**Hand-over after the visit to the tank-storage fire crews**

The crews of a group of storage sites fight small fires on pipe racks and tank roofs, where nobody should stand. They want a remotely flown quadcopter, fed with water through a hose from the ground, that throws a jet and shows the pilot the scene. They will take 50 a year and service them in their own workshops.

What they need:
- 5 kg at most without the hose. The hanging hose adds 2 kg.
- Half an hour of hover without the hose, 18 minutes with it, and peak thrust of at least 1.5 times the loaded weight.
- It travels in a vehicle bay 1.2 m square and 600 mm high.
- The pump holds 5 bar at the aircraft. The jet must reach 7 m, and the water must stop if power fails.
- The hose ends in a DN 7.2 quick-coupling socket with a swivelling elbow, which needs 45 mm under the plug's end when landed. It breaks away at 60 N of sideways pull.
- Spray, smoke and 45 °C. It must survive a tilted drop of 10 cm onto one foot.
- Steelwork upsets compasses, so heading can't depend on one. The pilot needs warning of obstacles ahead and behind.
- A stop on the aircraft must work whatever the flight electronics do.
- Crews change batteries and propellers themselves; a wrong propeller must not fit. Their chargers serve 21.6 V lithium packs.

Aim for a works cost of €5,500, with no more than €3,000 of tooling in all.

We would build it in our small machining and plastics shop. We can't lay up or cure carbon fibre, and only two people are free for assembly.

The designer's answer:

**What the aircraft must carry**

1. **Flight load.** I expect about 5.65 kg, not 5. With the hose that is 7.65 kg, or 75 N: 19 N a rotor in hover. I size each rotor for 32 N, so peak thrust is 4 × 32 / 75 = 1.7 times the weight.

2. **Other loads.** The hose pulls sideways with 60 N before it lets go. For the one-foot drop I estimate 220 N at the foot, still to be tested.

**Rotors that fit the bay and the battery**

3. **381 mm propellers on a 620 mm square.** The swept width is 620 + 381 = 1,001 mm, so fixed arms fit the bay and need no hinges. A 305 mm propeller would raise the ideal power by a quarter: 690 W becomes about 860 W, and half an hour would empty the pack. A 508 mm one also fits, but at equal thrust torque grows with diameter: 0.40 N m becomes 0.53, above the motor's rating.

4. **Direct drive.** At 420 rpm/V a motor gives 0.023 N m/A: 0.45 N m at 20 A and 0.68 at 30 A. Hover with the hose needs an estimated 0.40. Two 696 bearings carry a ground shaft, and a clip under the lower one takes the thrust.

5. **Propellers coded by their pins.** Two pins drive each propeller, 13 mm apart on anticlockwise rotors and 11 mm apart, crosswise, on the others. Clockwise rotors have left-hand threads, so speeding up tightens the nut.

6. **Battery.** Six cells in series suit the chargers. Four in parallel give 21.6 V × 20 Ah = 432 Wh, and half an hour at 690 W takes 345 Wh. On the tray below, the pack would sit right above the water joints, so it goes on top under the canopy. Its plug passes through the canopy's back and isolates the aircraft from outside; the canopy comes off only after it.

**A frame without carbon**

7. **Arms of 18 × 1 mm 7075-T6 tube.** The section modulus is 215 mm³. Full thrust acts 362 mm from the outer root clamp: 32 × 362 / 215 = 54 MPa. The one-foot drop gives 220 × 246 / 215 = 252 MPa, about half the yield. In 6061 it would come close to yield.

8. **Two 2 mm plates, 24 mm apart.** Two milled clamps hold each arm between them, 28 mm apart. The power board and four speed controllers share this space. The phase wires run inside the arms, and the locating pins end flush with the bore.

9. **Printed leg brackets.** Two metal rings squeeze each bracket onto its arm, so the arm needs no hole there. The legs put the hose plug 55 mm above the floor.

**Water under the centre**

10. **Hose on the centre line.** Its 20 N then needs no trim. Hung 150 mm aft it would make 3 N m, a standing change of 2.4 N on every rotor.

11. **Fixed lance.** A swivelling lance would add a drive and a moving water seal; the pilot aims with the aircraft instead. The lance runs midway between the front propellers, whose discs are 239 mm apart. With losses I allow 15 l/min through the 3.5 mm jet: 26 m/s and a push of 0.25 × 26 = 6.5 N. Holding station takes about 5° of nose-down tilt, which also lowers the jet.

12. **A valve that water shuts.** At 5 bar, water presses the seal on its seat with 32 N (mean diameter 9 mm). A direct coil would have to beat that. The pilot-operated cartridge needs only 5 N, and closes without power. The body is acetal, which makes no galvanic pair with its metal fittings.

13. **Path of the hose's pull.** It runs through valve, bent bracket, tray, four rods and belly pan to the bottom plate, and partly through four cords from the pan to the arms.
   - Bracket: 60 N × 120 mm across two of its screw holes, where 28.6 × 4 mm of metal is left, gives 94 MPa; 5052-H32 yields at about 190. At 3 mm it would be 168 MPa, too narrow for a load overhead. Four 14 mm screws hold it to the tray.
   - Rods: 15 N each over 72 mm, with no help from the tray, bends the 3.7 mm neck of the M5 stud at 217 MPa. 7075 yields at about 500. An M4 stud, with a 3 mm neck, would see 410 MPa, again too narrow.
   - Pan screws: 60 N × 251 mm over 66 mm spacing puts 114 N on each of two, or 8 MPa on the nylon under the heads; a diagonal pull puts 144 N on one, or 10 MPa, of the nylon's 42. It also carries the screws' preload and creeps under it, so their tightening torque must be worked out.

**Seeing, heading and stopping**

14. **Two satellite antennas on masts**, about 600 mm apart, give heading without a compass. They start at 460 mm, above the 420 mm canopy.

15. **Scanners ahead and behind** hang in pods. The camera looks through a window in the skirt. A rangefinder under one arm looks down.

16. **Dry electronics.** The autopilot and radios hang in the belly, closed by a foam gasket. The canopy laps over the skirt, and ledges shed spray above its rear openings.

17. **Stop button.** A latching button at the back opens the battery's own switch, independent of the autopilot. To press it, a hand must pass between turning propellers: it must move out behind them on a tube, for which the bay has room.

**Making 50 a year with almost no tooling**

- Nylon powder printing: fifteen different pieces, including canopy, skirt, pan, tray and leg brackets. Moulds for them would far exceed €3,000. Walls are mostly 2 mm, and printing allows the sprung latches and inner bosses.
- Laser: plates, deck, window, gasket and pads; the camera and valve brackets also get one bend each.
- Milling: root clamps, motor mounts, rings and the acetal valve body. Pocket corners get radii for the cutter.
- Turning: motor bases, bells, shafts, nuts, ferrules, rods, hose plug and nozzle pieces.
- Sawn tube: arms, legs, masts and lance.
- One simple press mould, for the rubber foot.
- Circuit boards in FR4: the power board and the regulator board.
- Bought: stators, magnet rings, propellers, battery, electronics, valve cartridge and fittings.

**Assembly and service**

1. Build the motors, then each arm with its clamps, leg bracket, mount and motor.
2. Fit the power board and controllers to the bottom plate; add arms, mast brackets and top plate.
3. Hang the avionics deck; fit skirt, camera and masts.
4. Plug in the leads with the belly pan hanging 45 mm low, close it, and fit the legs.
5. Build the spray unit on the tray, check it for leaks, and hang it on the rods.
6. Fit cradle, battery, canopy and propellers. The battery plug goes in last.

Changing a battery takes the plug, the latch button and two straps. The valve's rubber seal is a spare part.

**Check against the brief**

- Mass 5 kg: missed, about 5.65 kg estimated. Aluminium in place of carbon explains about 0.25 kg. Bought carbon tubes and plates must replace it, insulated from the aluminium clamps against corrosion and with glued nuts, as pressed ones would crack them; the pack must lose six cells (0.45 kg). That leaves 4.95 kg before the stop button's tube is added: mass, hover times, peak current and cost then need working out.
- Hover: half an hour takes 80% of the pack, and I expect 21 minutes with the hose. Both rest on estimated power; to be tested.
- Thrust 1.5 times loaded weight: 1.7 by calculation; thrust to be tested, also with the pack nearly empty, as its lower voltage slows the motors.
- Bay: met, 1,001 mm square and 518 mm high over the antennas.
- Jet 7 m: to be tested. Without drag, a level jet falls 0.4 m over that distance, and the tilt lowers it 0.6 m more.
- Water stops without power: met by the valve's layout.
- Elbow room 45 mm: met, 55 mm on flat ground.
- Hose pull 60 N: the bracket and rods hold by calculation, and so do the pan screws if their tightening torque spares the nylon. The first two stay at half their yield or less. The tray, the belly pan, the rods' inserts and the plug's thread in acetal, which takes 60 × 49 mm = 2.9 N m, are to be tested.
- One-foot drop: to be tested. The leg brackets are the weak spot: I estimate 35 of 42 MPa if a foot catches at 1 m/s with the throttle cut. A 10 cm drop lands at 1.4 m/s; if the tilt turned all of that sideways, they would see 49 MPa and break. The stress at the worst tilt must be worked out first, and the brackets thickened if it is too high.
- 45 °C and spray: to be tested. With the valve held open at full current, the hotter regulator chip might reach 123 °C of its 125, and its failure could bring the aircraft down. So half a second after opening, the autopilot pulses the solenoid's supply at half duty: that halves the current and cuts the coil's 8 W to 2. Whether the valve still holds, and how hot the chip then gets, must be tested.
- Heading, obstacle warning and the pilot's picture: provided; function to be tested. Smoke can blind the laser scanners and the camera: how the pilot is warned then needs working out.
- Separate stop: missed, as its button can't be reached clear of the propellers. Where its tube is fixed, how stiff it must be, and how the lead runs along it and is sealed against spray need working out; function to be tested.
- 21.6 V pack: met, with six cells of 3.6 V in series.
- Propeller coding: missed. A wrong propeller can't seat, but it rests on the pins, 4 mm high, and the nut still catches about 3 mm of thread. Longer pins, in deeper holes, and a shorter shaft must prevent that.
- Cost of €5,500 and tooling of €3,000: not shown; both need costing. Printed shells, aluminium tube, a fixed lance and a single mould serve them.
- Two people for assembly: not shown; the hours for 50 aircraft a year have to be added up.

The carbon parts, the smaller pack, the stop button's tube and the changes to the propeller pins and shaft aren't in the model that follows. The stop button, the propeller pins, and the test of the solenoid and its regulator at half current, hold up its release. Could you take the first aircraft at 5.65 kg?

design.py (build123d, millimetres) builds the pieces and their assembly, and ends with product, the parts list, where each made piece names the folder of its shop programs. Its other words: bodies: what moves as one, the first standing still; joins: how the copies of a body hold; joints: a tree, each at 0 in the pose drawn; stops: copies that meet at the end of a range; cables: drawn only; order: each copy with the way it comes from, and how far; show: about six seconds of the product at work; in_place: wound, tied or threaded where it sits; carries: the load of its use; yearly: how many are made in a year; spec: the ratings, loads, sizes and flows of such a product; drives: what moves each axis; tools: tool points with their payload; balances: it walks, flies, swims or balances. Part 1 of 4:

FILE: design.py
"""Fire-fighting quadcopter, fed through a hose from the ground. The lance points to -y."""
import math

from build123d import *


def both(x, y):
    """A place and its mirror image across the centre plane."""
    return [(-x, y), (x, y)]


def four(x, y):
    """A place in all four quadrants."""
    return both(x, -y) + both(x, y)


def turn(places, angles):
    """The places, turned about the origin by each angle."""
    return [tuple(Vector(x, y).rotate(Axis.Z, a))[:2] for a in angles for x, y in places]


CENTRE = [(0, 0)]
QUARTERS = (0, 90, 180, 270)
DIAGONALS = (45, 135, 225, 315)

# Holes for standard parts
CLEAR = {2: 2.4, 2.5: 2.9, 3: 3.4}  # ISO 273 medium
TAPPING_HOLE = {2.2: 1.7, 2.9: 2.3}  # tapping screws in nylon
HEAD_ROOM = 6.2  # counterbore for an M3 head
CLINCH_HOLE = 4.2  # self-clinching nuts and standoffs
INSERT = {3: (4, 5), 5: (6, 8), 6: (7, 6)}  # heat-set inserts: diameter, length
G14_D = 13.16  # ISO 228 G1/4
G14_PITCH = 1.337
G14_CORE = 11.8
WALL = 2  # of printed shells
SLIP = 0.3  # play of printed fits
GLUE = 0.1  # play of bonded and soldered sockets
LEAD_IN = 0.4  # chamfer of bores and spigots
THROUGH = 30  # a cut that clears any wall

# Skeleton
MOTOR_PITCH = 620
ARM_Z = 320
HEIGHT = 420
MOTOR_R = MOTOR_PITCH / math.sqrt(2)
ARM_ANGLES = (225, 135, 45, 315)  # front right, rear right, rear left, front left
SPIN = (1, -1, 1, -1)  # 1: anticlockwise from above
BLADE_ANGLES = (-40, 34, -36, 28)

ARM_D = 18
TUBE_WALL = 1
ARM_LENGTH = 362
ARM_END = 38  # from the motor axis
ARM_START = MOTOR_R - ARM_END - ARM_LENGTH
CLAMP_W = 34  # root clamps
CLAMP_H = 12
CLAMP_T = 8
CLAMP_SLIT = (1, 3.5)  # its flanks, above the axis of the arm
CLAMP_BOLT_Y = 13
CLAMP_RADII = (44, 72)
PIN_D = 3  # spring pins from below, flush with the tube's bore, clock the arm in its clamp and the mount on the arm
PIN_L = CLAMP_H - ARM_D // 2 + TUBE_WALL
PLATE_SIZE = (76, 89)  # half sizes of an oval of four arcs
PLATE_T = 2
PLATE_END_R = 74
BOTTOM_Z = ARM_Z - CLAMP_H - PLATE_T  # the plates' outer faces
TOP_Z = ARM_Z + CLAMP_H + PLATE_T
ARM_BOLTS = turn([(r, s * CLAMP_BOLT_Y) for r in CLAMP_RADII for s in (-1, 1)], ARM_ANGLES)
POSTS = four(26, 73)  # hexagon spacers
POST_AF = 5.5
POST_STUD = 6
WIRE_WELL_D = 12  # cable ways
TOP_WINDOW_D = 70  # the power board and the controllers come out through it
COAX_WAY_D = 5
CABLE_WAY_D = 7
WAY = (12, 7)  # passes a JST plug; a slit grommet then closes it round the lead
WAY_Y = 71.5
LEAD_D = 2.4  # a small grommet grips such a lead
GROMMET_LIP = 1.5
GROMMET_T = 1.3
MEMBRANE_T = 0.8
GROMMET_ROOM = GROMMET_LIP + SLIP
ARM_BUSH_L = 6
PHASE_D = 3  # 16 AWG
PHASE_PITCH = 3.2
VENT = (28, 18)  # in the top plate, over two controllers
VENTS = [(0, -53), (0, 53)]
VENT_R = 6

# Motor mount, about the motor axis at the height of the arm
MOUNT_R = 23
MOUNT_H = 12
MOUNT_BACK = 36
MOUNT_WALL = 2
MOUNT_DECK = 3
NECK_W = 24
NECK_END = 54
NOSE_D = 22
NOSE_END = 74
MOUNT_FILLET = 5.5
MOUNT_CORNER = 3
ARM_SEAT_D = ARM_D + 0.04
WIRE_BORE_D = 15
EAR_W = 14
EAR_TOP = 18.5
PINCH_XS = (-50, -42)
PINCH_Z = 15
SLIT_W = 2.5
SLIT_END = 31
SLIT_FLOOR = 7
PIN_X = -46
MOTOR_SCREWS = turn([(12.5, 0)], DIAGONALS)  # four M3 on a 25 mm circle
AIR_SLOT = (13, 7)  # cooling slots; the inner one passes the phase wires
AIR_SLOT_R = 17
COVER_SCREWS = [(-27, -15), (-27, 15)]
COVER_T = 1.5
COVER_POST_D = 7
COVER_RIM = 4
COVER_PILOT_L = 9
COVER_VENT = (22, 3)
COVER_VENTS = 5
COVER_VENT_PITCH = 6

# Outrunner, about its axis from the face of the mount
BEARING_BORE = 6  # ball bearing 696, with rubber seals and C3 play
BEARING_D = 15
BEARING_W = 5
INNER_RING_D = 8.9
RACEWAY = (7.7, 1.5, 3.5)
BEARING_SEAT = BEARING_D - 0.01  # M6, a light press
JOURNAL_D = BEARING_BORE - 0.01  # g6: the shaft slides in, and no force goes through the balls
BASE_D = 48
BASE_T = 5
PILOT_D = 18
PILOT_H = 1.5
SHOULDER_D = 21
TUBE_TOP = 22
TUBE_BORE = 13
STATOR_D = 45
STATOR_BORE = 19
STATOR_Z = 10
STATOR_H = 10
YOKE_D = 26
SHOE_T = 1.5
TOOTH_W = 3.4
SLOTS = 12
COIL_W = 6.6
COIL_L = 7
COIL_R = 16.8
COIL_HEAD = 3
SLOT_OPENING = 2
STAR_RING = 2
MAGNET_T = 2.4
BELL_D = 52
RING_BORE = 49.6
RING_Z = 7
AIR_GAP = 0.4
POLES = 14
MAGNET_W = 8
BELL_Z = 24
BELL_RIM = 26.5
BELL_CROWN = 29
BELL_SPIGOT = 2.5
HUB_D = 18
HUB_TOP = 34
SPOKES = 6
SPOKE_W = 4
WINDOW_RADII = (11.5, 22)
WINDOW_CORNER = 2.2
DRIVE_PINS = {1: both(6.5, 0), -1: turn(both(5.5, 0), [90])}  # each hand has its own pair, so that the wrong propeller will not seat
DRIVE_PIN_D = 2.5
DRIVE_PIN_HOLE = 2.48
DRIVE_PIN_L = 8
COLLAR_D = 8.5
PRELOAD_WASHER = (8.8, 6.2, 0.5)  # a wave washer, 0.9 high when free: about 10 N on the bearings
COLLAR_Z = TUBE_TOP + PRELOAD_WASHER[2]
SHAFT_FOOT = -4
SHAFT_TOP = 50
SHAFT_PRESS = 0.03
CLIP_GROOVE_D = 5
CLIP_T = 0.7
CLIP_GROOVE = (-PILOT_H - CLIP_T, -PILOT_H - CLIP_T + 0.8)
PROP_D = 381  # 15 x 5.5 inch
PROP_PITCH = 140
PROP_HUB_D = 20
PROP_HUB_H = 8
BLADE = [(7, 12, 5.5), (18, 14, 4.5), (35, 24, 3.6), (58, 34, 3.4), (85, 38, 3.2), (115, 36, 2.8),
         (145, 30, 2.2), (168, 23, 1.8), (183, 16, 1.4), (PROP_D / 2, 7, 1)]  # radius, chord, thickness
WAVE_WASHER = (12, 6.4, 0.5)  # DIN 137 M6, pressed flat
NUT_Z = HUB_TOP + PROP_HUB_H + WAVE_WASHER[2]
NUT_AF = 14
NUT_HEX = 5
NUT_D = 11.5
NUT_H = 20
NUT_THREAD = 10
NUT_DRILL = 12
LEFT_MARK = (15, 2.1, 2.9)  # the groove across the corners of a left-hand nut: diameter and flanks

# Legs, about the middle of the bracket's sleeve
RING_D = 26
RING_W = 8
RING_EAR_W = 14
RING_EAR_Z = -20
RING_GAP = 4.4
RING_SCREW_Z = -15.5
RING_FILLET = 2.2
BRACKET_R = 296
RING_X = 23
SLEEVE_D = 23
RING_SEAT_D = 21
COLLET_D = RING_SEAT_D - 0.1  # a sleeve's slit end, under its ring
COLLET_SLIT = (11, 2)
RING_PLAY = 0.2
WEB_TOP = -ARM_D / 2 + 2
GUSSET = [(12, 13, 22, -1), (12, 13, 20, -26), (18, 9, 10, -50)]  # x, length, width and z of its sections
LEG_D = 10
LEG_LENGTH = 280
LEG_X = 18
LEG_SPLAY = 1.5
LEG_ROLL = 2.5
SOCKET_TOP = RING_EAR_Z - 0.5
SOCKET_END = -64
SOCKET_DS = (18, 14)
LEG_SCREW_Z = -52
LEG_BOSS = (8, 16)
BRACE = [(-RING_X, SOCKET_TOP), (-21, -42), (13, -57)]
BRACE_W = 7
BRACE_BEND = 14
KNEE = (-18.5, -41)
KNEE_BOSS = (9, 10)
BRACE_WEB_FOOT = (-20, -36)
BRACE_WEB_W = 12
FOOT_D = 22
FOOT_TOP = 3
FERRULE_SPIGOT = (12, -4)
FERRULE_NECK = 13
FERRULE_TOP = 14
LEG_FOOT = 1
LEG_DROP = (ARM_Z - FOOT_D / 2) / math.cos(math.radians(LEG_ROLL)) / math.cos(math.radians(LEG_SPLAY))
LEG_TOP = -LEG_DROP + LEG_FOOT + LEG_LENGTH
LEG_AXIS = Pos(LEG_X, 0, 0) * Rot(0, -LEG_SPLAY, 0)

# Rangefinder on the front right arm, about its clamp ring
FINDER_RING_R = 166
FINDER_X = -27
FINDER_SLEEVE = (25, 38)
FINDER_Z = -26
FINDER = (24, 19, 14)
FINDER_EARS = both(15.5, 0)
FINDER_PAD = (38, 14)
FINDER_WEB = (26, 10)
FINDER_WEB_X = -25
FINDER_PAD_T = 7
FINDER_PILOT_L = 5.5
FINDER_EAR_W = 8
FINDER_EAR_T = 2
FINDER_LENS_D = 9
FINDER_LENSES = both(5.5, 0)
FINDER_SOCKET_Z = -8

# Canopy and skirt: half sizes of their ovals
FULLNESS = 2.3
RIM_Z = 305
RIM = (79, 92)
SEAM_Z = 353
SEAM = (83, 99)
BAND_Z = 361
CROWN = (58, 89)
CROWN_EDGE = 2.5
LIP_TOP = 360.5
LUG_W = 10
LUG_T = 4
LUG_L = 22
LUG_Y = 81
LEDGE_H = 6
LATCH_W = 20  # a sprung arm on each side of the skirt
LATCH_T = 2.2
LATCH_GAP = 0.5
LATCH_SLIT = 1
LATCH_BUTTON = (18, 12)  # on the left arm; it stands in a hole of the canopy
CATCH = (10, 6)  # a tooth inside the canopy; it stands in a window of the right arm
LATCH_Z = 382
LATCH_TOP = 390
LATCH_BARB = 1.5
LOUVRE = (44, 4)  # at the back: the air that has cooled the controllers and the battery leaves here
LOUVRE_ZS = (389, 398, 407)
BROW = (48, 2.5, 4)  # sheds spray above each opening: width, reach and height
BUTTON_D = 12  # the stop button at the back of the skirt
BUTTON_PITCH = 0.75
BUTTON_ANGLE = 63
BUTTON_Z = 343.5
BUTTON_PROUD = 2.5
BUTTON_BOSS = (18, 8)
BUTTON_THREAD = 11.5
BUTTON_BLOCK = (10, 6, 6)
BUTTON_NUT = (14, 3)
WINDOW = (40, 15)
WINDOW_Z = 344
WINDOW_Y = -94
WINDOW_T = 2
WINDOW_R = 3
WINDOW_FRAME = 44
WINDOW_FRAME_T = 4
WINDOW_OPENING = (32, 13)
CAMERA = (22, 10, 14)
CAMERA_Y = -80
LENS_D = 12
LENS_L = 11
CAMERA_SCREW_X = 8.5
ANGLE_W = 40
ANGLE_FOOT = 11
ANGLE_H = 20
ANGLE_T = 1.5
ANGLE_SCREWS = both(16, -73.5)
CAMERA_WAY = (0, -WAY_Y)
LENS_HOLE = LENS_D + 0.4

# Battery under the canopy
BATTERY = (91, 134, 76)  # 24 cells of 21700 upright, 4 by 6, with their holders, board and case
BATTERY_R = 12.5
CRADLE_FLOOR = 4
CRADLE_H = 16
CRADLE_FLARE = (2, 3.5)  # guides the battery in: width and height
CRADLE_GAP = 52  # between its rails
CRADLE_SIDE = 80  # between its corners
CRADLE_SCREWS = four(52, 14)
CRADLE_EAR = 9
BOLT_RELIEF = (7, 2.5)
STRAP_YS = (-31, 31)
STRAP_W = 12
STRAP_T = 1.2
STRAP_WAY = 2
PAD = (16, 110)
PAD_T = 1
PADS = both(35.5, 0)
PLUG = (35, 16, 30)  # AS150U; it goes in through the back of the canopy, last of all
PLUG_PITCH = 18
PLUG_PIN = (7, 12)
PLUG_CUP = 1  # where the leads are soldered to the pins
PLUG_Y = 85
PLUG_Z = 372
PLUG_PLAY = 0.8
BATTERY_NOSE = (46, 345, 398)  # holds the pack's switch and socket: width, bottom and top
MAIN_D = 5.5  # 8 AWG
MAIN_LOOP_Y = 133
MAIN_SLOT_W = 26
SIGNAL_X = 2.5  # the plug's two thin leads
DATA_WAY = (-SIGNAL_X, WAY_Y)
BUTTON_WAY = (SIGNAL_X, WAY_Y)
CLEAT = (40, 7, 7)  # a half of the clamp that takes the pull of a hand off the soldered leads
CLEAT_Y = 82.5
CLEAT_Z = TOP_Z - PLATE_T - CLEAT[2]
CLEAT_SCREW_X = 16
CLEAT_SQUEEZE = 0.3

# Masts, about the middle of the bracket's bolts at the height of the arms
MAST_AT = (63, 0)
MAST_SWEEP = 4
MAST_BOLT_Y = 19
MAST_PEGS = [(8, -9), (8, 9)]  # stand in the bottom plate
MAST_PEG = (3, 1.8)
MAST_D = 12
MAST_LENGTH = 188
MAST_SLOPE = 28
MAST_START = (51, 6)
MAST_SOCKET = 30
MAST_SOCKET_D = 16
MAST_FLOOR = 4
COAX_Z = 6
FORK = (-6, 11, 47)  # inner end, outer end and width
FORK_GAP = (4.5, 28)  # floor and width
MAST_ROOT_W = 26
MAST_ROOT = [(9, MAST_ROOT_W, -CLAMP_H, CLAMP_H), (25, MAST_ROOT_W, -CLAMP_H, CLAMP_H), (60, 18, -8, 13), (78, 10, 11, 22)]  # x, width, bottom, top
ELBOW_SOCKET = 18
ELBOW_RUN = 5
ELBOW_R = 32
ELBOW_CONE = 9
ELBOW_CUP = (28, 15)
ANTENNA_D = 27
ANTENNA_H = 58
ANTENNA_SCREWS = [(0, -10.5), (0, 10.5)]
ANTENNA_EDGE = 2
SMA = (6.35, 8)  # the antenna's socket, 1/4-36
SMA_PITCH = 25.4 / 36
SMA_NUT = (8, -2.5, -10.5)  # across flats, top and bottom
SMA_CRIMP = (3.5, -17)
SMA_ROOM = (10.5, 12)
ANTENNA_HEAD_ROOM = 4.9

# Belly pan and what it hides
PAN_W = 100
PAN_L = 176
GASKET_W = 3
GASKET_T = 2  # foam, squeezed by 30%
PAN_TOP = BOTTOM_Z - 0.7 * GASKET_T
PAN_CHINE = 284
PAN_KEEL_W = 64
PAN_KEEL = 268
PAN_RIM_L = 164
PAN_RIM_CUT = 20
PAN_SCREWS = four(43, 33)
PAN_BOSS_D = 10
PAN_SEAT_Z = 300
PAN_BOSS_FOOT = 278
PAN_STOP_D = 7  # the bosses meet the plate, and so set the gasket's squeeze
WEEP_D = 2
WEEPS = [(0, -80), (0, 80)]
STAY_D = 1.2  # cords from the rods' posts to the arms
STAY_R = 205
STAY_Z = 293
STAY_EYE_D = 1.6
DECK = (64, 156)
DECK_T = 1.5
DECK_R = 8
DECK_POST = 30
DECK_WINDOW_R = 6
AUTOPILOT_WINDOW = (44, 30)
REGULATOR_WINDOW = (36, 24)
DECK_Z = BOTTOM_Z - DECK_POST
ESC = (32, 24, 12)
ESC_R = 50
ESC_SCREW_X = 10
ESC_GROOVE = (26, 2, 2)
ESC_GROOVES = 5
BOARD_T = 1.6
POWER_AF = 62
POWER_Z = BOTTOM_Z + 6
POWER_SCREWS = four(17, 17)
ESC_PADS = [(26.5, -7.5), (26.5, 7.5)]
BATTERY_PADS = both(7, 10)
FEED_AT = (0, -17)
FEED_PITCH = 2.5
BOARD_HOLE = 3.2  # M3
BATTERY_HOLE = 4.2  # 8 AWG
ESC_HOLE = 2.4  # 14 AWG
VOLTS = 21.6  # six cells
PEAK_AMPS = 30  # one motor at full thrust
REGULATOR = (60, 38)
REGULATOR_Y = 50
REGULATOR_Z = DECK_Z - DECK_T + 6
REGULATOR_SCREWS = four(26, 15)
REGULATOR_PLUGS = {"feed": (-16, -14.5), "autopilot": (10.5, -14.5), "valve": (26, 0), "video": (-26, 0)}
AUTOPILOT = (44, 54, 13)
DAMPERS = four(16, 21)
DAMPER_D = 8
DAMPER_H = 7
FINDER_SOCKET_Y = -16
MOTOR_SOCKET_Y = 6
RADIO_SOCKETS = [(14, -20), (0, -20), (-14, -20)]
MODULES = {"RTK receiver": ((21, 36, 12), (20.5, -50), (14,)), "Video radio": ((18, 42, 13), (0, -55), (12, -1, -16.5)),
           "Control radio": ((14, 32, 8), (-19, -50), (7,))}  # size, place, and the sockets along its top
MODULE_SCREW_Y = 11
SOCKET = (9, 4, 3)  # JST GH: length, width, depth
PLUG_PROUD = 2
PLUG_GRIP = 0.04
SEALED_PLUG = (6, 4, 8)  # diameter, depth in its socket, length outside
VALVE_WAY = (37, REGULATOR_Y)
WIRE_Z = 292  # the level at which leads reach the autopilot's sides
FINDER_WAY = (-PAN_W / 2, FINDER_SOCKET_Y, WIRE_Z)
FINDER_BEND = 62
WHIP = (7, 5, 42)  # the radios' antennas hang clear of the plates: diameters and length
WHIP_HEX = (10, 3)
WHIP_THREAD = (6, 1, 6)
WHIP_BOSS_D = 12
CONTROL_WHIPS = [(10, -96), (10, 96)]
VIDEO_WHIP = (39, -8)

# Scanner pods
POD = (49, 42)
POD_FULLNESS = 2.5
POD_Y = 148
POD_Z = 272
POD_H = 36
POD_EDGE = 6
POD_FLOOR_T = 3
POD_SCREWS = four(29, 28)
POD_BOSS_D = 8
POD_WAY = (10.5, WIRE_Z - POD_Z)
DRUM_D = 68
DRUM_H = 32
DRUM_EDGE = 5
SCANNER_FLANGE = (72, 4)
SCANNER_BODY = (62, 27)
SCANNER_EARS = (90, 10)
SCANNER_SCREWS = both(41, 0)
SHELF_W = 70
SHELF_T = 6
SHELF_START = 82
SHELF_END = 126
NOSE_W = 42
NOSE_TOP = 301

# Payload tray on four rods
RODS = four(45, 82)
ROD_D = 6
ROD_TOP = 264
ROD_LENGTH = 72
ROD_STUD = 7
ROD_POST_D = 12
ARCH = [(0, ROD_TOP), (0, PAN_CHINE + 1), (38, PAN_CHINE + 1), (38, PAN_CHINE - 1), (18, ROD_TOP + 8), (6, ROD_TOP)]  # the web behind each rod's post
ARCH_T = 4
ROD_THREAD = 8
ROD_DRILL = 10
ROD_NECK = (3.7, 1.5)
ROD_TOMMY_D = 2
ROD_TOMMY_Z = -6
TRAY = (104, 186)
TRAY_Z = 186
TRAY_H = 9
TRAY_T = 2.5
TRAY_R = 6
TRAY_BOSS = (11, 16)
TRAY_SLOTS = four(44, 28)
TRAY_SLOT = (24, 3)
TRAY_RIBS = (-50, 62)
TRAY_RIB_X = 11.5
TRAY_EDGE = 1.5
TRAY_POST_D = 9
TRAY_SINK = 2

# Valve, about the hose's axis at the height of the lance
LANCE_Z = 126
LANCE_D = 10
LANCE_START = 26
LANCE_LENGTH = 330
VALVE_W = 28
VALVE_FRONT = -22
VALVE_BACK = 15
VALVE_TOP = 15
VALVE_BOTTOM = -22
VALVE_EDGE = 1
SEAT_Y = -7
ORIFICE_D = 8
SEAT_D = 10  # the narrow land on which the seal presses
SEAT_RELIEF = (14, 1)
CHAMBER_D = 19
SOLENOID_THREAD = (20, 1, 8.5)
INLET_DEPTHS = (11.2, 16)  # thread, core hole
OUTLET_DEPTHS = (9.6, 11.8)
CORD = 1.5
GROOVE_DEPTH = 1.15
SOLENOID_GROOVE_D = 23.8
PORT_GROOVE_D = 17
VALVE_SCREWS = [(-15, 11), (-15, -16)]  # y, z
COIL_D = 24
SOLENOID_L = 36
PLUNGER_D = 15
PLUNGER_L = 26
PLUNGER_WAIST = (10, -4, 6)  # diameter and ends
PILOT_BORE = (2, 20)
STROKE = 2
SOLENOID_AF = 27
SOLENOID_HEX = 8
SOLENOID_SPIGOT = 7
SEAL_D = 12
SEAL_BORE = 4
SEAL_T = 2
SEAL_SQUEEZE = 0.3
SEAL_BEAD = (12.8, 0.8)
HANGER_T = 4
HANGER_TOE = -17
HANGER_XS = (-TRAY_RIB_X, 2.5)
HANGER_YS = (-16, 9)
HANGER_SCREWS = [(x, y) for x in HANGER_XS for y in HANGER_YS]
TAIL_AF = 18
TAIL_HEX = 5
TAIL_THREAD = 9
TAIL_D = 12  # plug of a DN 7.2 quick coupling
TAIL_NOSE = (10, 5.5)
TAIL_GROOVE = (9.5, 11, 12.5)  # for the socket's balls: diameter, and its floor's ends from the tip
TAIL_L = 49
TAIL_BORE = 7.2
FITTING_AF = 19
FITTING_L = 20
FITTING_THREAD = 8
FITTING_NECK_D = 14
FITTING_NECK = (6, 9)

# Lance housing, about the lance's axis under the middle of the aircraft
HOUSING_W = 30
HOUSING_FRONT = -171
HOUSING_BACK = -92
HOUSING_TOP = 24
HOUSING_BOTTOM = -15
HOUSING_EDGE = 6
HOUSING_SCREWS = [*both(9.5, -160), *both(9.5, -139)]
HOUSING_SEAT = 23
HOUSING_GAP = 0.4  # each half stands off the lance's axis, so that the screws squeeze it
HOUSING_PILOT_Z = -12.5
HOUSING_NOSE = 2.5  # chamfer
HOUSING_ROOM = (-133, -97)  # its hollow
HOUSING_ROOM_W = 5
HOUSING_LOFT_W = 9
HOUSING_WALL = 3
SADDLE_TOP = 8
STEM_W = 23
STEM_FRONT = -91
STEM_BACK = -73
STEM_SCREWS = both(6, -82)
STEM_KNEE = [(STEM_FRONT, 38), (-111, 22), (-94, 16), (STEM_BACK, 36)]  # y, z

# Nozzle, along its axis from the back of the black sleeve
NOZZLE_Y = 312
SLEEVE_L = 66
SLEEVE_COLLAR_D = 24
SLEEVE_WAIST_D = 20
SLEEVE_NOSE_D = 18
JET_BODY_D = 14
JET_BODY_Z = 30
JET_PRESS = 0.08
JET_KNURL = (48, 60)  # bites into the sleeve
JET_SOCKET = LANCE_START + LANCE_LENGTH - NOZZLE_Y
TIP_AF = 14
TIP_L = 16
TIP_THREAD = (8, 1, 12)
TIP_BORE = 5
JET_D = 3.5
JET_L = 4
TIP_GROOVE_D = 11.8
JET_THREAD_DEPTH = 14
JET_BORE = 7
SLEEVE_BORE = 10.5
TIP_NECK = 1.5  # left unthreaded for the O-ring
TAIL_NECK = 1.5
MOUTH_DEPTH = 3  # plain bore that takes such a neck
INLET_MOUTH_D = 13.7
JET_MOUTH_D = 8.6

# Sections of the turned pieces: (radius, z), with the radius of the arc that leads there
BASE_OUTSIDE = [(PILOT_D / 2 - 0.325, -PILOT_H), (PILOT_D / 2 - 0.025, 0.3 - PILOT_H), (PILOT_D / 2 - 0.025, 0), (BASE_D / 2, 0),
                (BASE_D / 2, BASE_T - 1), (BASE_D / 2 - 1, BASE_T), (SHOULDER_D / 2, BASE_T), (SHOULDER_D / 2, STATOR_Z),
                (STATOR_BORE / 2 - 0.025, STATOR_Z), (STATOR_BORE / 2 - 0.025, TUBE_TOP - LEAD_IN), (STATOR_BORE / 2 - 0.425, TUBE_TOP)]
BASE_INSIDE = [(BEARING_D / 2 + 0.3, TUBE_TOP), (BEARING_SEAT / 2, TUBE_TOP - 0.3), (BEARING_SEAT / 2, TUBE_TOP - BEARING_W),
               (TUBE_BORE / 2, TUBE_TOP - BEARING_W), (TUBE_BORE / 2, BEARING_W - PILOT_H), (BEARING_SEAT / 2, BEARING_W - PILOT_H),
               (BEARING_SEAT / 2, 0.3 - PILOT_H), (BEARING_D / 2 + 0.3, -PILOT_H)]
BELL_UNDER = [(BEARING_BORE / 2, BELL_Z), (RING_BORE / 2 - 1.5, BELL_Z), (RING_BORE / 2 - 1.5, BELL_Z - BELL_SPIGOT),
              (RING_BORE / 2 - 0.425, BELL_Z - BELL_SPIGOT), (RING_BORE / 2 - 0.025, BELL_Z - BELL_SPIGOT + LEAD_IN),
              (RING_BORE / 2 - 0.025, BELL_Z), (BELL_D / 2, BELL_Z)]
BELL_OVER = [(BELL_D / 2, BELL_RIM - 0.8), (BELL_D / 2 - 0.8, BELL_RIM), (HUB_D / 2 + 1, BELL_CROWN), (HUB_D / 2, BELL_CROWN + 1),
             (HUB_D / 2, HUB_TOP - LEAD_IN), (HUB_D / 2 - LEAD_IN, HUB_TOP), (BEARING_BORE / 2, HUB_TOP)]
SHAFT_LOWER = [(BEARING_BORE / 2 - LEAD_IN, SHAFT_FOOT), (JOURNAL_D / 2, SHAFT_FOOT + LEAD_IN), (JOURNAL_D / 2, COLLAR_Z), (COLLAR_D / 2, COLLAR_Z)]
SHAFT_UPPER = [(COLLAR_D / 2, BELL_Z), ((BEARING_BORE + SHAFT_PRESS) / 2, BELL_Z), ((BEARING_BORE + SHAFT_PRESS) / 2, HUB_TOP - 1),
               (BEARING_BORE / 2, HUB_TOP - 0.5), (BEARING_BORE / 2, SHAFT_TOP - 0.7), (BEARING_BORE / 2 - 0.7, SHAFT_TOP)]
NUT_OUTSIDE = [(NUT_AF / 2 - 0.5, NUT_HEX), (NUT_D / 2, NUT_HEX + 1), (NUT_D / 2, 9), (3.4, NUT_H - 1.9, 20), (0, NUT_H, 4)]
FERRULE_OUTSIDE = [(FERRULE_SPIGOT[0] / 2 - LEAD_IN, FERRULE_SPIGOT[1]), (FERRULE_SPIGOT[0] / 2, FERRULE_SPIGOT[1] + LEAD_IN),
                   (FERRULE_SPIGOT[0] / 2, FOOT_TOP), (FOOT_D / 2 - 0.5, FOOT_TOP), (FOOT_D / 2 - 0.5, FOOT_TOP + 1.5),
                   (FERRULE_NECK / 2, FOOT_TOP + 5), (FERRULE_NECK / 2, FERRULE_TOP - LEAD_IN), (FERRULE_NECK / 2 - LEAD_IN, FERRULE_TOP)]
ROD_STUD_END = [(ROD_D / 2, 0), (ROD_NECK[0] / 2, 0), (ROD_NECK[0] / 2, ROD_NECK[1]), (2.5, ROD_NECK[1]), (2.5, ROD_STUD - 0.5), (2, ROD_STUD)]
TAIL_STEM = [(d / 2, z - TAIL_L) for d, z in (
    (TAIL_NOSE[0] - 1, 0), (TAIL_NOSE[0], 1), TAIL_NOSE, (TAIL_D, TAIL_NOSE[1] + 1.5), (TAIL_D, TAIL_GROOVE[1] - 2.5), TAIL_GROOVE[:2],
    TAIL_GROOVE[::2], (TAIL_D, TAIL_GROOVE[2] + 1.5), (TAIL_D, TAIL_L - TAIL_HEX))]
JET_BODY_OUTSIDE = [(JET_BODY_D / 2 - LEAD_IN, JET_BODY_Z), ((JET_BODY_D + JET_PRESS) / 2, JET_BODY_Z + 1), ((JET_BODY_D + JET_PRESS) / 2, SLEEVE_L)]
SLEEVE_OUTSIDE = [(SLEEVE_COLLAR_D / 2 - 3, 0), (SLEEVE_COLLAR_D / 2, 3), (SLEEVE_COLLAR_D / 2, 10), (SLEEVE_WAIST_D / 2, 14), (SLEEVE_WAIST_D / 2, 17),
                  (SLEEVE_COLLAR_D / 2 - 0.5, 20), (SLEEVE_COLLAR_D / 2 - 0.5, 24), (SLEEVE_WAIST_D / 2, 27), (SLEEVE_WAIST_D / 2, 37),
                  (SLEEVE_COLLAR_D / 2, 41), (SLEEVE_COLLAR_D / 2, 50), (SLEEVE_NOSE_D / 2 + 1, 54), (SLEEVE_NOSE_D / 2, SLEEVE_L)]


# Features that many pieces share
def post(d, z0, z1, at=CENTRE, mode=Mode.ADD):
    """Upright cylinders from z0 to z1."""
    with Locations(*[(x, y, (z0 + z1) / 2) for x, y in at]):
        Cylinder(d / 2, abs(z1 - z0), mode=mode)


def hole(d, z0, z1, at=CENTRE):
    post(d, z0, z1, at, Mode.SUBTRACT)


def bar(d, start, way, length, mode=Mode.ADD):
    """A cylinder along any direction."""
    with Locations(aim(start, way)):
        Cylinder(d / 2, length, align=(Align.CENTER, Align.CENTER, Align.MIN), mode=mode)


def bore(d, start, way, length):
    bar(d, start, way, length, Mode.SUBTRACT)


def lead_in(d, mouth, way, size=LEAD_IN):
    """The chamfer at the mouth of a bore."""
    with Locations(aim(mouth, way)):
        Cone(d / 2 + size, d / 2, size, align=(Align.CENTER, Align.CENTER, Align.MIN), mode=Mode.SUBTRACT)


def block(w, l, z0, z1, at=CENTRE, r=0, mode=Mode.ADD):
    """Upright blocks, w along x and l along y, with corners of radius r."""
    with BuildSketch(Plane.XY.offset(min(z0, z1))) as plan:
        with Locations(*at):
            RectangleRounded(w, l, r) if r else Rectangle(w, l)
    extrude(plan.sketch, abs(z1 - z0), mode=mode)


def pocket(w, l, z0, z1, at=CENTRE, r=0):
    block(w, l, z0, z1, at, r, Mode.SUBTRACT)


def oblong(size, place, depth, grow=0, mode=Mode.SUBTRACT):
    """A slot with round ends, from a place along its z axis."""
    with BuildSketch(Plane(place)) as plan:
        SlotOverall(size[0] + 2 * grow, size[1] + 2 * grow)
    extrude(plan.sketch, depth, mode=mode)


def opening(w, h, r, place, depth):
    """A window with round corners, from a place along its z axis."""
    with BuildSketch(Plane(place)) as plan:
        RectangleRounded(w, h, r)
    extrude(plan.sketch, depth, mode=Mode.SUBTRACT)


def hexagon(af, z0, z1, mode=Mode.ADD):
    with BuildSketch(Plane.XY.offset(min(z0, z1))) as plan:
        RegularPolygon(af / 2, 6, major_radius=False)
    extrude(plan.sketch, abs(z1 - z0), mode=mode)


def insert_hole(size, mouth, way):
    """The seat of a heat-set insert, 1.5 deeper than the insert."""
    bore(INSERT[size][0], mouth, way, INSERT[size][1] + 1.5)


def outline(points, plane=Plane.XZ):
    """A sketch through points; a third number is the radius of an anticlockwise arc to that point."""
    with BuildSketch(plane) as sketch:
        with BuildLine():
            for a, b in zip(points, points[1:] + points[:1]):
                RadiusArc(a[:2], b[:2], -b[2]) if len(b) > 2 else Line(a[:2], b[:2])
        make_face()
    return sketch.sketch


def oval_point(size, angle, n=FULLNESS):
    c, s = math.cos(math.radians(angle)), math.sin(math.radians(angle))
    r = (abs(c / size[0]) ** n + abs(s / size[1]) ** n) ** (-1 / n)
    return r * c, r * s


def oval(size, z, inset=0, n=FULLNESS):
    """A full ellipse of these half sizes at height z."""
    a, b = size[0] - inset, size[1] - inset
    unit = [oval_point((1, 1), 15 * k + 7.5, n) for k in range(24)]
    with BuildSketch(Plane.XY.offset(z)) as sketch:
        with BuildLine():
            add(Edge.make_spline([Vector(a * x, b * y) for x, y in unit], periodic=True, parameters=list(range(25))))
        make_face()
    return sketch.sketch


def aim(point, way):
    """A place whose z axis points that way."""
    return Plane(point, z_dir=way).location


UP, DOWN, FORWARD, BACK, LEFT, RIGHT = (0, 0, 1), (0, 0, -1), (0, -1, 0), (0, 1, 0), (1, 0, 0), (-1, 0, 0)

# Places of the limbs
ARMS = [Pos(0, 0, ARM_Z) * Rot(0, 0, a) for a in ARM_ANGLES]
MOUNTS = [arm * Pos(MOTOR_R, 0, 0) for arm in ARMS]
MOTORS = [mount * Pos(0, 0, MOUNT_H) for mount in MOUNTS]
ROTORS = [motor * Rot(0, 0, blade - a) for motor, blade, a in zip(MOTORS, BLADE_ANGLES, ARM_ANGLES)]
BRACKETS = [arm * Pos(BRACKET_R, 0, 0) * Rot(-spin * LEG_ROLL, 0, 0) for arm, spin in zip(ARMS, SPIN)]
FEET = [bracket * LEG_AXIS * Pos(0, 0, -LEG_DROP) for bracket in BRACKETS]
FINDER_RING = ARMS[0] * Pos(FINDER_RING_R, 0, 0)
RINGS = [*[bracket * Pos(s * RING_X, 0, 0) for bracket in BRACKETS for s in (-1, 1)], FINDER_RING]
MASTS = [Pos(s * MAST_AT[0], MAST_AT[1], ARM_Z) * Rot(0, 0, 90 - s * (90 - MAST_SWEEP)) for s in (-1, 1)]
MAST_AXIS = Pos(MAST_START[0], 0, MAST_START[1]) * Rot(0, 90 - MAST_SLOPE, 0)
MAST_BOLTS = [tuple((mast * Pos(0, s * MAST_BOLT_Y, 0)).position)[:2] for mast in MASTS for s in (-1, 1)]
MAST_PEG_HOLES = [tuple((mast * Pos(x, y, 0)).position)[:2] for mast in MASTS for x, y in MAST_PEGS]
SLOPE = Vector(math.cos(math.radians(MAST_SLOPE)), 0, math.sin(math.radians(MAST_SLOPE)))
ELBOW_AT = Vector(MAST_START[0], 0, MAST_START[1]) + SLOPE * MAST_LENGTH
ELBOW_TOP = SLOPE * ELBOW_RUN + Vector(1 - SLOPE.Z, 0, SLOPE.X) * ELBOW_R
ELBOWS = [mast * Pos(ELBOW_AT) for mast in MASTS]
ANTENNAS = [elbow * Pos(ELBOW_TOP) * Pos(0, 0, ELBOW_CUP[1]) for elbow in ELBOWS]
PODS = [Rot(0, 0, a) * Pos(0, -POD_Y, POD_Z) for a in (0, 180)]
ESCS = [Rot(0, 0, a - 45) * Pos(ESC_R, 0, BOTTOM_Z + PLATE_T) for a in ARM_ANGLES]
CLEAT_SCREWS = both(CLEAT_SCREW_X, CLEAT_Y)
VALVE = Pos(0, 0, LANCE_Z)
CARTRIDGE = VALVE * Plane((0, 0, 0), x_dir=UP, z_dir=BACK).location
FINDER_AT = FINDER_RING * Pos(FINDER_X, 0, FINDER_Z)
NOZZLE = aim((0, -NOZZLE_Y, LANCE_Z), FORWARD)
ESC_SCREWS = turn([(ESC_R - ESC_SCREW_X, 0), (ESC_R + ESC_SCREW_X, 0)], QUARTERS)
MODULE_SCREWS = [(x, y + s * MODULE_SCREW_Y) for _, (x, y), _ in MODULES.values() for s in (-1, 1)]
REGULATOR_POSTS = [(x, y + REGULATOR_Y) for x, y in REGULATOR_SCREWS]
STAY_KNOTS = [(arm * Pos(STAY_R, 0, -(ARM_D + STAY_D) / 2)).position for arm in ARMS]
STAY_EYES = [Vector(math.copysign(RODS[-1][0], knot.X), math.copysign(RODS[-1][1], knot.Y), STAY_Z) for knot in STAY_KNOTS]
STAY_WAYS = [(knot - eye).normalized() for eye, knot in zip(STAY_EYES, STAY_KNOTS)]
AUTOPILOT_Z = DECK_Z + DAMPER_H
AUTOPILOT_TOP = AUTOPILOT_Z + AUTOPILOT[2]


def socket(point, way):
    """The mouth of a socket that lies with its long side level."""
    return Plane(point, x_dir=BACK if way[0] else LEFT, z_dir=way).location


def button_place():
    """The face of the boss at the back of the skirt, looking outward."""
    x, y = oval_point(SEAM, BUTTON_ANGLE)
    normal = Vector(*((v / s) ** (FULLNESS - 1) / s for v, s in zip((x, y), SEAM))).normalized()
    return Plane(Vector(x, y, BUTTON_Z) + normal * BUTTON_PROUD, x_dir=UP, z_dir=normal).location


BUTTON = button_place()
BUTTON_SOCKET = socket((0, -BUTTON_BLOCK[1] / 2, -BUTTON_THREAD - BUTTON_BLOCK[2] / 2), FORWARD)
FINDER_SOCKET = socket((-FINDER[0] / 2, 0, FINDER_SOCKET_Z), RIGHT)
SEALED_SOCKETS = {"Rangefinder": FINDER_AT * FINDER_SOCKET, "Solenoid": CARTRIDGE * Pos(0, 0, VALVE_BACK + SOLENOID_L)}
MAIN_SOCKET = socket((0, PLUG_Y, PLUG_Z), BACK)
NOSE_END_Y = POD_Y - POD[1] - SLIP
PAN_WAYS = [socket(FINDER_WAY, LEFT), Pos(*VALVE_WAY, PAN_KEEL) * Rot(0, 0, 90), *[socket((-s * POD_WAY[0], s * NOSE_END_Y, WIRE_Z), (0, -s, 0)) for s in (-1, 1)]]
WHIP_SEATS = [*[(x, y, POD_Z - SHELF_T) for x, y in CONTROL_WHIPS], (*VIDEO_WHIP, PAN_KEEL)]

# Sockets for leads that stay on the deck, and for those from the airframe, which lie where a finger reaches them under the plate
DECK_SOCKETS = {"power": socket((REGULATOR_PLUGS["autopilot"][0], AUTOPILOT[1] / 2, WIRE_Z), BACK),
                **{name: socket((*place, AUTOPILOT_TOP), UP) for name, place in zip(MODULES, RADIO_SOCKETS)}}
SIDE_SOCKETS = {
    "front scanner": socket((POD_WAY[0], -AUTOPILOT[1] / 2, WIRE_Z), FORWARD), "rear scanner": socket((-POD_WAY[0], AUTOPILOT[1] / 2, WIRE_Z), BACK),
    "battery": socket((0, AUTOPILOT[1] / 2, WIRE_Z), BACK), "finder": socket((-AUTOPILOT[0] / 2, FINDER_SOCKET_Y, WIRE_Z), RIGHT),
    "left motors": socket((AUTOPILOT[0] / 2, -MOTOR_SOCKET_Y, WIRE_Z), LEFT), "right motors": socket((AUTOPILOT[0] / 2, MOTOR_SOCKET_Y, WIRE_Z), LEFT)}
AUTOPILOT_SOCKETS = DECK_SOCKETS | SIDE_SOCKETS
MODULE_SOCKETS = {name: [socket((x, y + v, DECK_Z + size[2]), UP) for v in along] for name, (size, (x, y), along) in MODULES.items()}
SOCKET_SETS = {
    "deck": [*[("Autopilot", place) for place in DECK_SOCKETS.values()], *[(name, place) for name, row in MODULE_SOCKETS.items() for place in row[:2]]],
    "airframe": [*[("Autopilot", place) for place in SIDE_SOCKETS.values()], ("Video radio", MODULE_SOCKETS["Video radio"][2]), ("Safety button", BUTTON * BUTTON_SOCKET)]}
SOCKETS = [(stage, unit, place) for stage, row in SOCKET_SETS.items() for unit, place in row]


# Frame
def plate_outline():
    (a, b), r = PLATE_SIZE, PLATE_END_R
    side = (a * a + (b - r) ** 2 - r * r) / (2 * (a - r))
    x, y = a - side + side * (side - a) / (side - r), side * (b - r) / (side - r)
    return outline([(x, -y, r), (x, y, side), (-x, y, r), (-x, -y, side)], Plane.XY)


def make_bottom_plate():
    """The lid of the belly pan: every hole in it is filled by a screw or a grommet."""
    with BuildPart() as plate:
        extrude(plate_outline(), PLATE_T)
        hole(CLEAR[3], 0, PLATE_T, ARM_BOLTS + MAST_BOLTS + POSTS)
        hole(MAST_PEG[0] + SLIP, 0, PLATE_T, MAST_PEG_HOLES)
        hole(CLEAR[2.5], 0, PLATE_T, ESC_SCREWS)
        hole(CLINCH_HOLE, 0, PLATE_T, PAN_SCREWS + POWER_SCREWS)
        hole(WIRE_WELL_D, 0, PLATE_T)
        hole(CABLE_WAY_D, 0, PLATE_T, [FEED_AT])
        for x, y in (CAMERA_WAY, DATA_WAY):
            oblong(WAY, Pos(x, y, 0), PLATE_T)
    return plate.part


def make_top_plate():
    with BuildPart() as plate:
        extrude(plate_outline(), PLATE_T)
        hole(CLEAR[3], 0, PLATE_T, ARM_BOLTS + MAST_BOLTS + POSTS + CLEAT_SCREWS)
        hole(CLINCH_HOLE, 0, PLATE_T, CRADLE_SCREWS + ANGLE_SCREWS)
        hole(TOP_WINDOW_D, 0, PLATE_T)
        pocket(*VENT, 0, PLATE_T, VENTS, r=VENT_R)
        for x, y in (CAMERA_WAY, BUTTON_WAY):
            oblong(WAY, Pos(x, y, 0), PLATE_T)
    return plate.part


def make_root_clamp():
    """About the arm's axis. It is screwed to the bottom plate; a screw through the top plate draws its slit shut."""
    screws = [(0, -CLAMP_BOLT_Y), (0, CLAMP_BOLT_Y)]
    with BuildPart() as clamp:
        block(CLAMP_T, CLAMP_W, -CLAMP_H, CLAMP_H)
        bore(ARM_SEAT_D, (-CLAMP_T, 0, 0), LEFT, 2 * CLAMP_T)
        for s in (-1, 1):
            lead_in(ARM_SEAT_D, (s * CLAMP_T / 2, 0, 0), (-s, 0, 0))
        pocket(CLAMP_T, CLAMP_W, *CLAMP_SLIT, [(0, CLAMP_W / 2)])
        hole(CLEAR[3], CLAMP_SLIT[0], CLAMP_H, screws)
        hole(3, -CLAMP_H, CLAMP_SLIT[0], screws)
        hole(PIN_D, -CLAMP_H, 0)
    return clamp.part


def tube(d, length):
    with BuildPart() as part:
        post(d, 0, length)
        hole(d - 2 * TUBE_WALL, 0, length)
    return part.part


ARM_PIN_ZS = (CLAMP_RADII[0] - ARM_START, ARM_LENGTH + ARM_END + PIN_X)


def make_arm():
    with BuildPart() as arm:
        add(tube(ARM_D, ARM_LENGTH))
        for z in ARM_PIN_ZS:
            bore(PIN_D, (0, 0, z), LEFT, ARM_D)
    return arm.part


def mount_outline():
    with BuildSketch() as plan:
        add(outline([(0, MOUNT_R, MOUNT_R), (-MOUNT_BACK, MOUNT_R), (-MOUNT_BACK, NECK_W / 2), (-NECK_END, NECK_W / 2), (-NECK_END, -NECK_W / 2),
                     (-MOUNT_BACK, -NECK_W / 2), (-MOUNT_BACK, -MOUNT_R), (0, -MOUNT_R)], Plane.XY))
        step = plan.vertices().filter_by_position(Axis.X, -MOUNT_BACK - 1, 1 - MOUNT_BACK)
        fillet([v for v in step if abs(v.Y) < NECK_W / 2 + 1], MOUNT_FILLET)
        fillet([v for v in step if abs(v.Y) > NECK_W / 2 + 1], MOUNT_CORNER)
    return plan.sketch


def mount_room(inset=0):
    """The pocket under the motor."""
    r, back = MOUNT_R - MOUNT_WALL - inset, MOUNT_BACK - MOUNT_WALL - inset
    with BuildSketch() as plan:
        add(outline([(0, r, r), (-back, r), (-back, -r), (0, -r)], Plane.XY))
        fillet(plan.vertices().group_by(Axis.X)[0], MOUNT_FILLET - inset)
    return plan.sketch


def air_slots():
    with BuildSketch() as plan:
        with PolarLocations(AIR_SLOT_R, 4):
            SlotOverall(*AIR_SLOT, rotation=90)
    return plan.sketch


def make_motor_mount():
    with BuildPart() as mount:
        extrude(mount_outline(), MOUNT_H, both=True)
        bar(NOSE_D, (-NOSE_END, 0, 0), LEFT, NOSE_END - NECK_END)
        block(NECK_END - ARM_END, EAR_W, MOUNT_H, EAR_TOP, [(-(NECK_END + ARM_END) / 2, 0)])
        extrude(Pos(0, 0, -MOUNT_H) * mount_room(), 2 * MOUNT_H - MOUNT_DECK, mode=Mode.SUBTRACT)
        bore(ARM_SEAT_D, (-NOSE_END, 0, 0), LEFT, NOSE_END - ARM_END)
        lead_in(ARM_SEAT_D, (-NOSE_END, 0, 0), LEFT)
        bore(WIRE_BORE_D, (-ARM_END, 0, 0), LEFT, 2 * MOUNT_FILLET)
        with BuildSketch(Plane.XY.offset(SLIT_FLOOR)):
            SlotCenterPoint((-NECK_END, 0), (-SLIT_END, 0), SLIT_W)
        extrude(amount=EAR_TOP, mode=Mode.SUBTRACT)
        for x in PINCH_XS:
            bore(CLEAR[3], (x, 0, PINCH_Z), FORWARD, EAR_W / 2)
            bore(3, (x, 0, PINCH_Z), BACK, EAR_W / 2)
        hole(PIN_D, -MOUNT_H, 0, [(PIN_X, 0)])
        extrude(air_slots(), MOUNT_H, mode=Mode.SUBTRACT)
        hole(PILOT_D + 0.05, 0, MOUNT_H)
        hole(CLEAR[3], 0, MOUNT_H, MOTOR_SCREWS + COVER_SCREWS)
    return mount.part


def make_mount_cover():
    """Closes the mount from below and lets the cooling air out."""
    deck = 2 * MOUNT_H - MOUNT_DECK
    with BuildPart() as cover:
        extrude(mount_room(SLIP), COVER_RIM)
        extrude(Pos(0, 0, COVER_T) * mount_room(SLIP + COVER_T), COVER_RIM, mode=Mode.SUBTRACT)
        post(COVER_POST_D, 0, deck, COVER_SCREWS)
        hole(TAPPING_HOLE[2.9], deck - COVER_PILOT_L, deck, COVER_SCREWS)
        with BuildSketch():
            with GridLocations(COVER_VENT_PITCH, 0, COVER_VENTS, 1):
                SlotOverall(*COVER_VENT, rotation=90)
        extrude(amount=COVER_T, mode=Mode.SUBTRACT)
    return cover.part


# Motor and propeller
def make_motor_base():
    with BuildPart() as base:
        revolve(outline(BASE_OUTSIDE + BASE_INSIDE), Axis.Z)
        extrude(air_slots(), BASE_T, mode=Mode.SUBTRACT)
        hole(3, 0, BASE_T, MOTOR_SCREWS)
    return base.part


def bell_windows():
    with BuildSketch() as plan:
        Circle(WINDOW_RADII[1])
        Circle(WINDOW_RADII[0], mode=Mode.SUBTRACT)
        with PolarLocations(BELL_D / 4, SPOKES):
            Rectangle(BELL_D / 2, SPOKE_W, mode=Mode.SUBTRACT)
        fillet(plan.vertices(), WINDOW_CORNER)
    return plan.sketch


def make_motor_bell():
    """Balanced to G6.3 with its shaft and magnet ring, by balancing putty under the rim."""
    with BuildPart() as bell:
        revolve(outline(BELL_UNDER + BELL_OVER), Axis.Z)
        lead_in(BEARING_BORE, (0, 0, BELL_Z), UP, 0.3)
        extrude(bell_windows(), HUB_TOP, mode=Mode.SUBTRACT)
        hole(DRIVE_PIN_HOLE, BELL_Z, HUB_TOP, DRIVE_PINS[1] + DRIVE_PINS[-1])
    return bell.part


def make_motor_shaft():
    """The collar presses a wave washer on the upper bearing; the clip under the lower one takes the thrust."""
    with BuildPart() as shaft:
        revolve(outline([(0, SHAFT_FOOT), *SHAFT_LOWER, *SHAFT_UPPER, (0, SHAFT_TOP)]), Axis.Z)
        hole(COLLAR_D, *CLIP_GROOVE)
        post(CLIP_GROOVE_D, *CLIP_GROOVE)
    return shaft.part


def make_left_hand_shaft():
    """For the rotors that turn clockwise, so that speeding up tightens the nut."""
    return make_motor_shaft()


def make_propeller_nut():
    with BuildPart() as nut:
        hexagon(NUT_AF, 0, NUT_HEX)
        revolve(outline([(0, NUT_HEX), *NUT_OUTSIDE]), Axis.Z)
        hole(BEARING_BORE, 0, NUT_THREAD)
        hole(BEARING_BORE - 1, 0, NUT_DRILL)
    return nut.part


def make_left_hand_nut():
    d, low, high = LEFT_MARK
    with BuildPart() as nut:
        add(make_propeller_nut())
        revolve(outline([(d / 2, low), (d, low), (d, high), (d / 2, high)]), Axis.Z, mode=Mode.SUBTRACT)
    return nut.part

def make_stator_core():
    with BuildPart() as core:
        with BuildSketch(Plane.XY.offset(STATOR_Z)):
            Circle(STATOR_D / 2)
            Circle(STATOR_D / 2 - SHOE_T, mode=Mode.SUBTRACT)
            with PolarLocations(STATOR_D / 2, SLOTS, 180 / SLOTS):
                Rectangle(3 * SHOE_T, SLOT_OPENING, mode=Mode.SUBTRACT)
            Circle(YOKE_D / 2)
            with PolarLocations(COIL_R, SLOTS):
                Rectangle(COIL_L + 2 * SHOE_T, TOOTH_W)
            Circle(STATOR_BORE / 2, mode=Mode.SUBTRACT)
        extrude(amount=STATOR_H)
    return core.part


WINDING_Z = STATOR_Z - COIL_HEAD - 1


def make_stator_winding():
    with BuildPart() as winding:
        with BuildSketch(Plane.YZ.offset(COIL_R - COIL_L / 2)):
            with Locations((0, STATOR_Z + STATOR_H / 2)):
                RectangleRounded(COIL_W, STATOR_H + 2 * COIL_HEAD, COIL_HEAD)
                Rectangle(TOOTH_W, STATOR_H, mode=Mode.SUBTRACT)
        coil = extrude(amount=COIL_L, mode=Mode.PRIVATE)
        post(2 * (COIL_R + STAR_RING), WINDING_Z, WINDING_Z + STAR_RING)
        hole(2 * (COIL_R - STAR_RING), WINDING_Z, WINDING_Z + STAR_RING)
        with PolarLocations(0, SLOTS):
            add(coil)
    return winding.part


def make_magnet_ring():
    with BuildPart() as ring:
        with BuildSketch(Plane.XY.offset(STATOR_Z)):
            with PolarLocations(STATOR_D / 2 + AIR_GAP + MAGNET_T / 2, POLES):
                Rectangle(MAGNET_T, MAGNET_W)
        extrude(amount=STATOR_H)
        revolve(outline([(RING_BORE / 2, RING_Z), (BELL_D / 2, RING_Z), (BELL_D / 2, BELL_Z), (RING_BORE / 2, BELL_Z)]), Axis.Z)
    return ring.part


def blade_section(r, chord, thick):
    """A cambered section at radius r, set at the pitch angle, which eases toward the hub."""
    angle = min(math.degrees(math.atan(PROP_PITCH / (2 * math.pi * r))), 10 + 0.4 * r)
    turns = [math.radians(30 * k) for k in range(13)]
    points = [Vector(0, chord / 2 * math.cos(t), thick / 2 * math.sin(t) * (1 + 0.4 * math.cos(t)) + 0.03 * chord * math.sin(t) ** 2) for t in turns]
    faces = [Edge.make_spline(half, parameters=list(range(7))) for half in (points[:7], points[6:])]
    return Pos(r, 0, PROP_HUB_H / 2) * Rot(angle, 0, 0) * Face(Wire(faces))


def propeller_blank(spin):
    with BuildPart() as propeller:
        blade = loft([blade_section(*row) for row in BLADE], mode=Mode.PRIVATE)
        Cylinder(PROP_HUB_D / 2, PROP_HUB_H, rotation=(0, 0, 90), align=(Align.CENTER, Align.CENTER, Align.MIN))
        with PolarLocations(0, 2):
            add(blade)
        hole(BEARING_BORE + 0.1, 0, PROP_HUB_H)
        hole(DRIVE_PIN_D + 0.1, 0, DRIVE_PIN_L / 2 + 0.5, DRIVE_PINS[spin])
    return propeller.part


def make_propeller_ccw():
    return propeller_blank(1)


def make_propeller_cw():
    with BuildPart() as propeller:
        mirror(propeller_blank(-1), Plane.XZ)
    return propeller.part


# Legs
def ring_outline():
    """Seen along the arm, without its bore and gap."""
    with BuildSketch() as plan:
        Circle(RING_D / 2)
        Rectangle(RING_EAR_W, -RING_EAR_Z, align=(Align.CENTER, Align.MAX))
        fillet([v for v in plan.vertices() if v.Y < -1], RING_FILLET)
    return plan.sketch


def make_clamp_ring():
    with BuildPart() as ring:
        extrude(Plane.YZ * ring_outline(), RING_W / 2, both=True)
        bore(RING_SEAT_D, (-RING_W, 0, 0), LEFT, 2 * RING_W)
        pocket(RING_W, RING_GAP, RING_EAR_Z, 0)
        bore(CLEAR[3], (0, 0, RING_SCREW_Z), FORWARD, RING_EAR_W / 2)
        bore(3, (0, 0, RING_SCREW_Z), BACK, RING_EAR_W / 2)
    return ring.part


SLEEVE_HALF = RING_X - RING_W / 2 - RING_PLAY


def collet(x, inward):
    """The end of a sleeve at x, slit so that a clamp ring squeezes it onto the arm."""
    bar(COLLET_D, (x, 0, 0), (inward, 0, 0), RING_W + RING_PLAY)
    pocket(COLLET_SLIT[0], 2 * RING_D, -COLLET_SLIT[1] / 2, COLLET_SLIT[1] / 2, [(x + inward * COLLET_SLIT[0] / 2, 0)])


def make_leg_bracket():
    """A sleeve on the arm, with a clamp ring on each end; it carries the leg's socket and brace."""
    end = RING_X + RING_W / 2
    with BuildPart() as bracket:
        with BuildLine(Plane.XZ) as path:
            FilletPolyline(*BRACE, radius=BRACE_BEND)
        with BuildSketch(Plane(path.wire() @ 0, x_dir=BACK, z_dir=path.wire() % 0)):
            RectangleRounded(BRACE_W, BRACE_W + 1, 2)
        sweep()
        pocket(4 * RING_X, RING_D, SOCKET_TOP, 0)
        bar(KNEE_BOSS[0], (KNEE[0], -KNEE_BOSS[1] / 2, KNEE[1]), BACK, KNEE_BOSS[1])
        bar(SLEEVE_D, (-SLEEVE_HALF, 0, 0), LEFT, 2 * SLEEVE_HALF)
        web = [(-SLEEVE_HALF, WEB_TOP), (-SLEEVE_HALF, SOCKET_TOP), BRACE[0], BRACE_WEB_FOOT, (RING_W - SLEEVE_HALF, WEB_TOP)]
        extrude(outline(web), BRACE_WEB_W / 2, both=True)
        with Locations(LEG_AXIS * Pos(0, 0, (SOCKET_TOP + SOCKET_END) / 2 - 0.5)):
            Cone(SOCKET_DS[1] / 2, SOCKET_DS[0] / 2, SOCKET_TOP - SOCKET_END)
        for x, length, width, z in GUSSET:
            with BuildSketch(Plane.XY.offset(z)):
                with Locations((x, 0)):
                    RectangleRounded(length, width, 3)
        loft(ruled=True)
        screw = (LEG_AXIS * Pos(0, -LEG_BOSS[1] / 2, LEG_SCREW_Z)).position
        bar(LEG_BOSS[0], screw, BACK, LEG_BOSS[1])
        bore(CLEAR[3], screw, BACK, LEG_BOSS[1])
        bore(LEG_D + SLIP, (LEG_AXIS * Pos(0, 0, LEG_TOP)).position, LEG_AXIS.z_axis.direction * -1, -SOCKET_END)
        lead_in(LEG_D + SLIP, (LEG_AXIS * Pos(0, 0, SOCKET_END - 0.5)).position, LEG_AXIS.z_axis.direction)
        for s in (-1, 1):
            collet(s * end, -s)
            lead_in(ARM_D + SLIP, (s * end, 0, 0), (-s, 0, 0))
        bore(ARM_D + SLIP, (-end, 0, 0), LEFT, 2 * end)
    return bracket.part


LEG_HOLE_Z = LEG_LENGTH - LEG_TOP + LEG_SCREW_Z


def make_leg():
    with BuildPart() as leg:
        add(tube(LEG_D, LEG_LENGTH))
        bore(CLEAR[3], (0, -LEG_D, LEG_HOLE_Z), BACK, 2 * LEG_D)
    return leg.part


def make_foot_ferrule():
    with BuildPart() as ferrule:
        revolve(outline([(0, FERRULE_SPIGOT[1]), *FERRULE_OUTSIDE, (0, FERRULE_TOP)]), Axis.Z)
        hole(LEG_D + GLUE, LEG_FOOT, FERRULE_TOP)
        lead_in(LEG_D + GLUE, (0, 0, FERRULE_TOP), DOWN)
    return ferrule.part


def make_foot():
    with BuildPart() as foot:
        Sphere(FOOT_D / 2)
        pocket(FOOT_D, FOOT_D, FOOT_TOP, FOOT_D)
        hole(FERRULE_SPIGOT[0], FERRULE_SPIGOT[1], FOOT_TOP)
    return foot.part


def make_finder_bracket():
    """Carries the downward rangefinder, and is held by one clamp ring."""
    (d, length), front = FINDER_SLEEVE, -RING_W / 2 - RING_PLAY
    with BuildPart() as bracket:
        bar(d, (front, 0, 0), RIGHT, length)
        collet(RING_W / 2, -1)
        block(*FINDER_WEB, FINDER_Z, WEB_TOP, [(FINDER_WEB_X, 0)], r=2)
        block(*FINDER_PAD, FINDER_Z, FINDER_Z + FINDER_PAD_T, [(FINDER_X, 0)], r=3)
        bore(ARM_D + SLIP, (RING_W / 2, 0, 0), RIGHT, 2 * length)
        lead_in(ARM_D + SLIP, (RING_W / 2, 0, 0), RIGHT)
        hole(TAPPING_HOLE[2.2], FINDER_Z, FINDER_Z + FINDER_PILOT_L, [(FINDER_X + x, y) for x, y in FINDER_EARS])
    return bracket.part
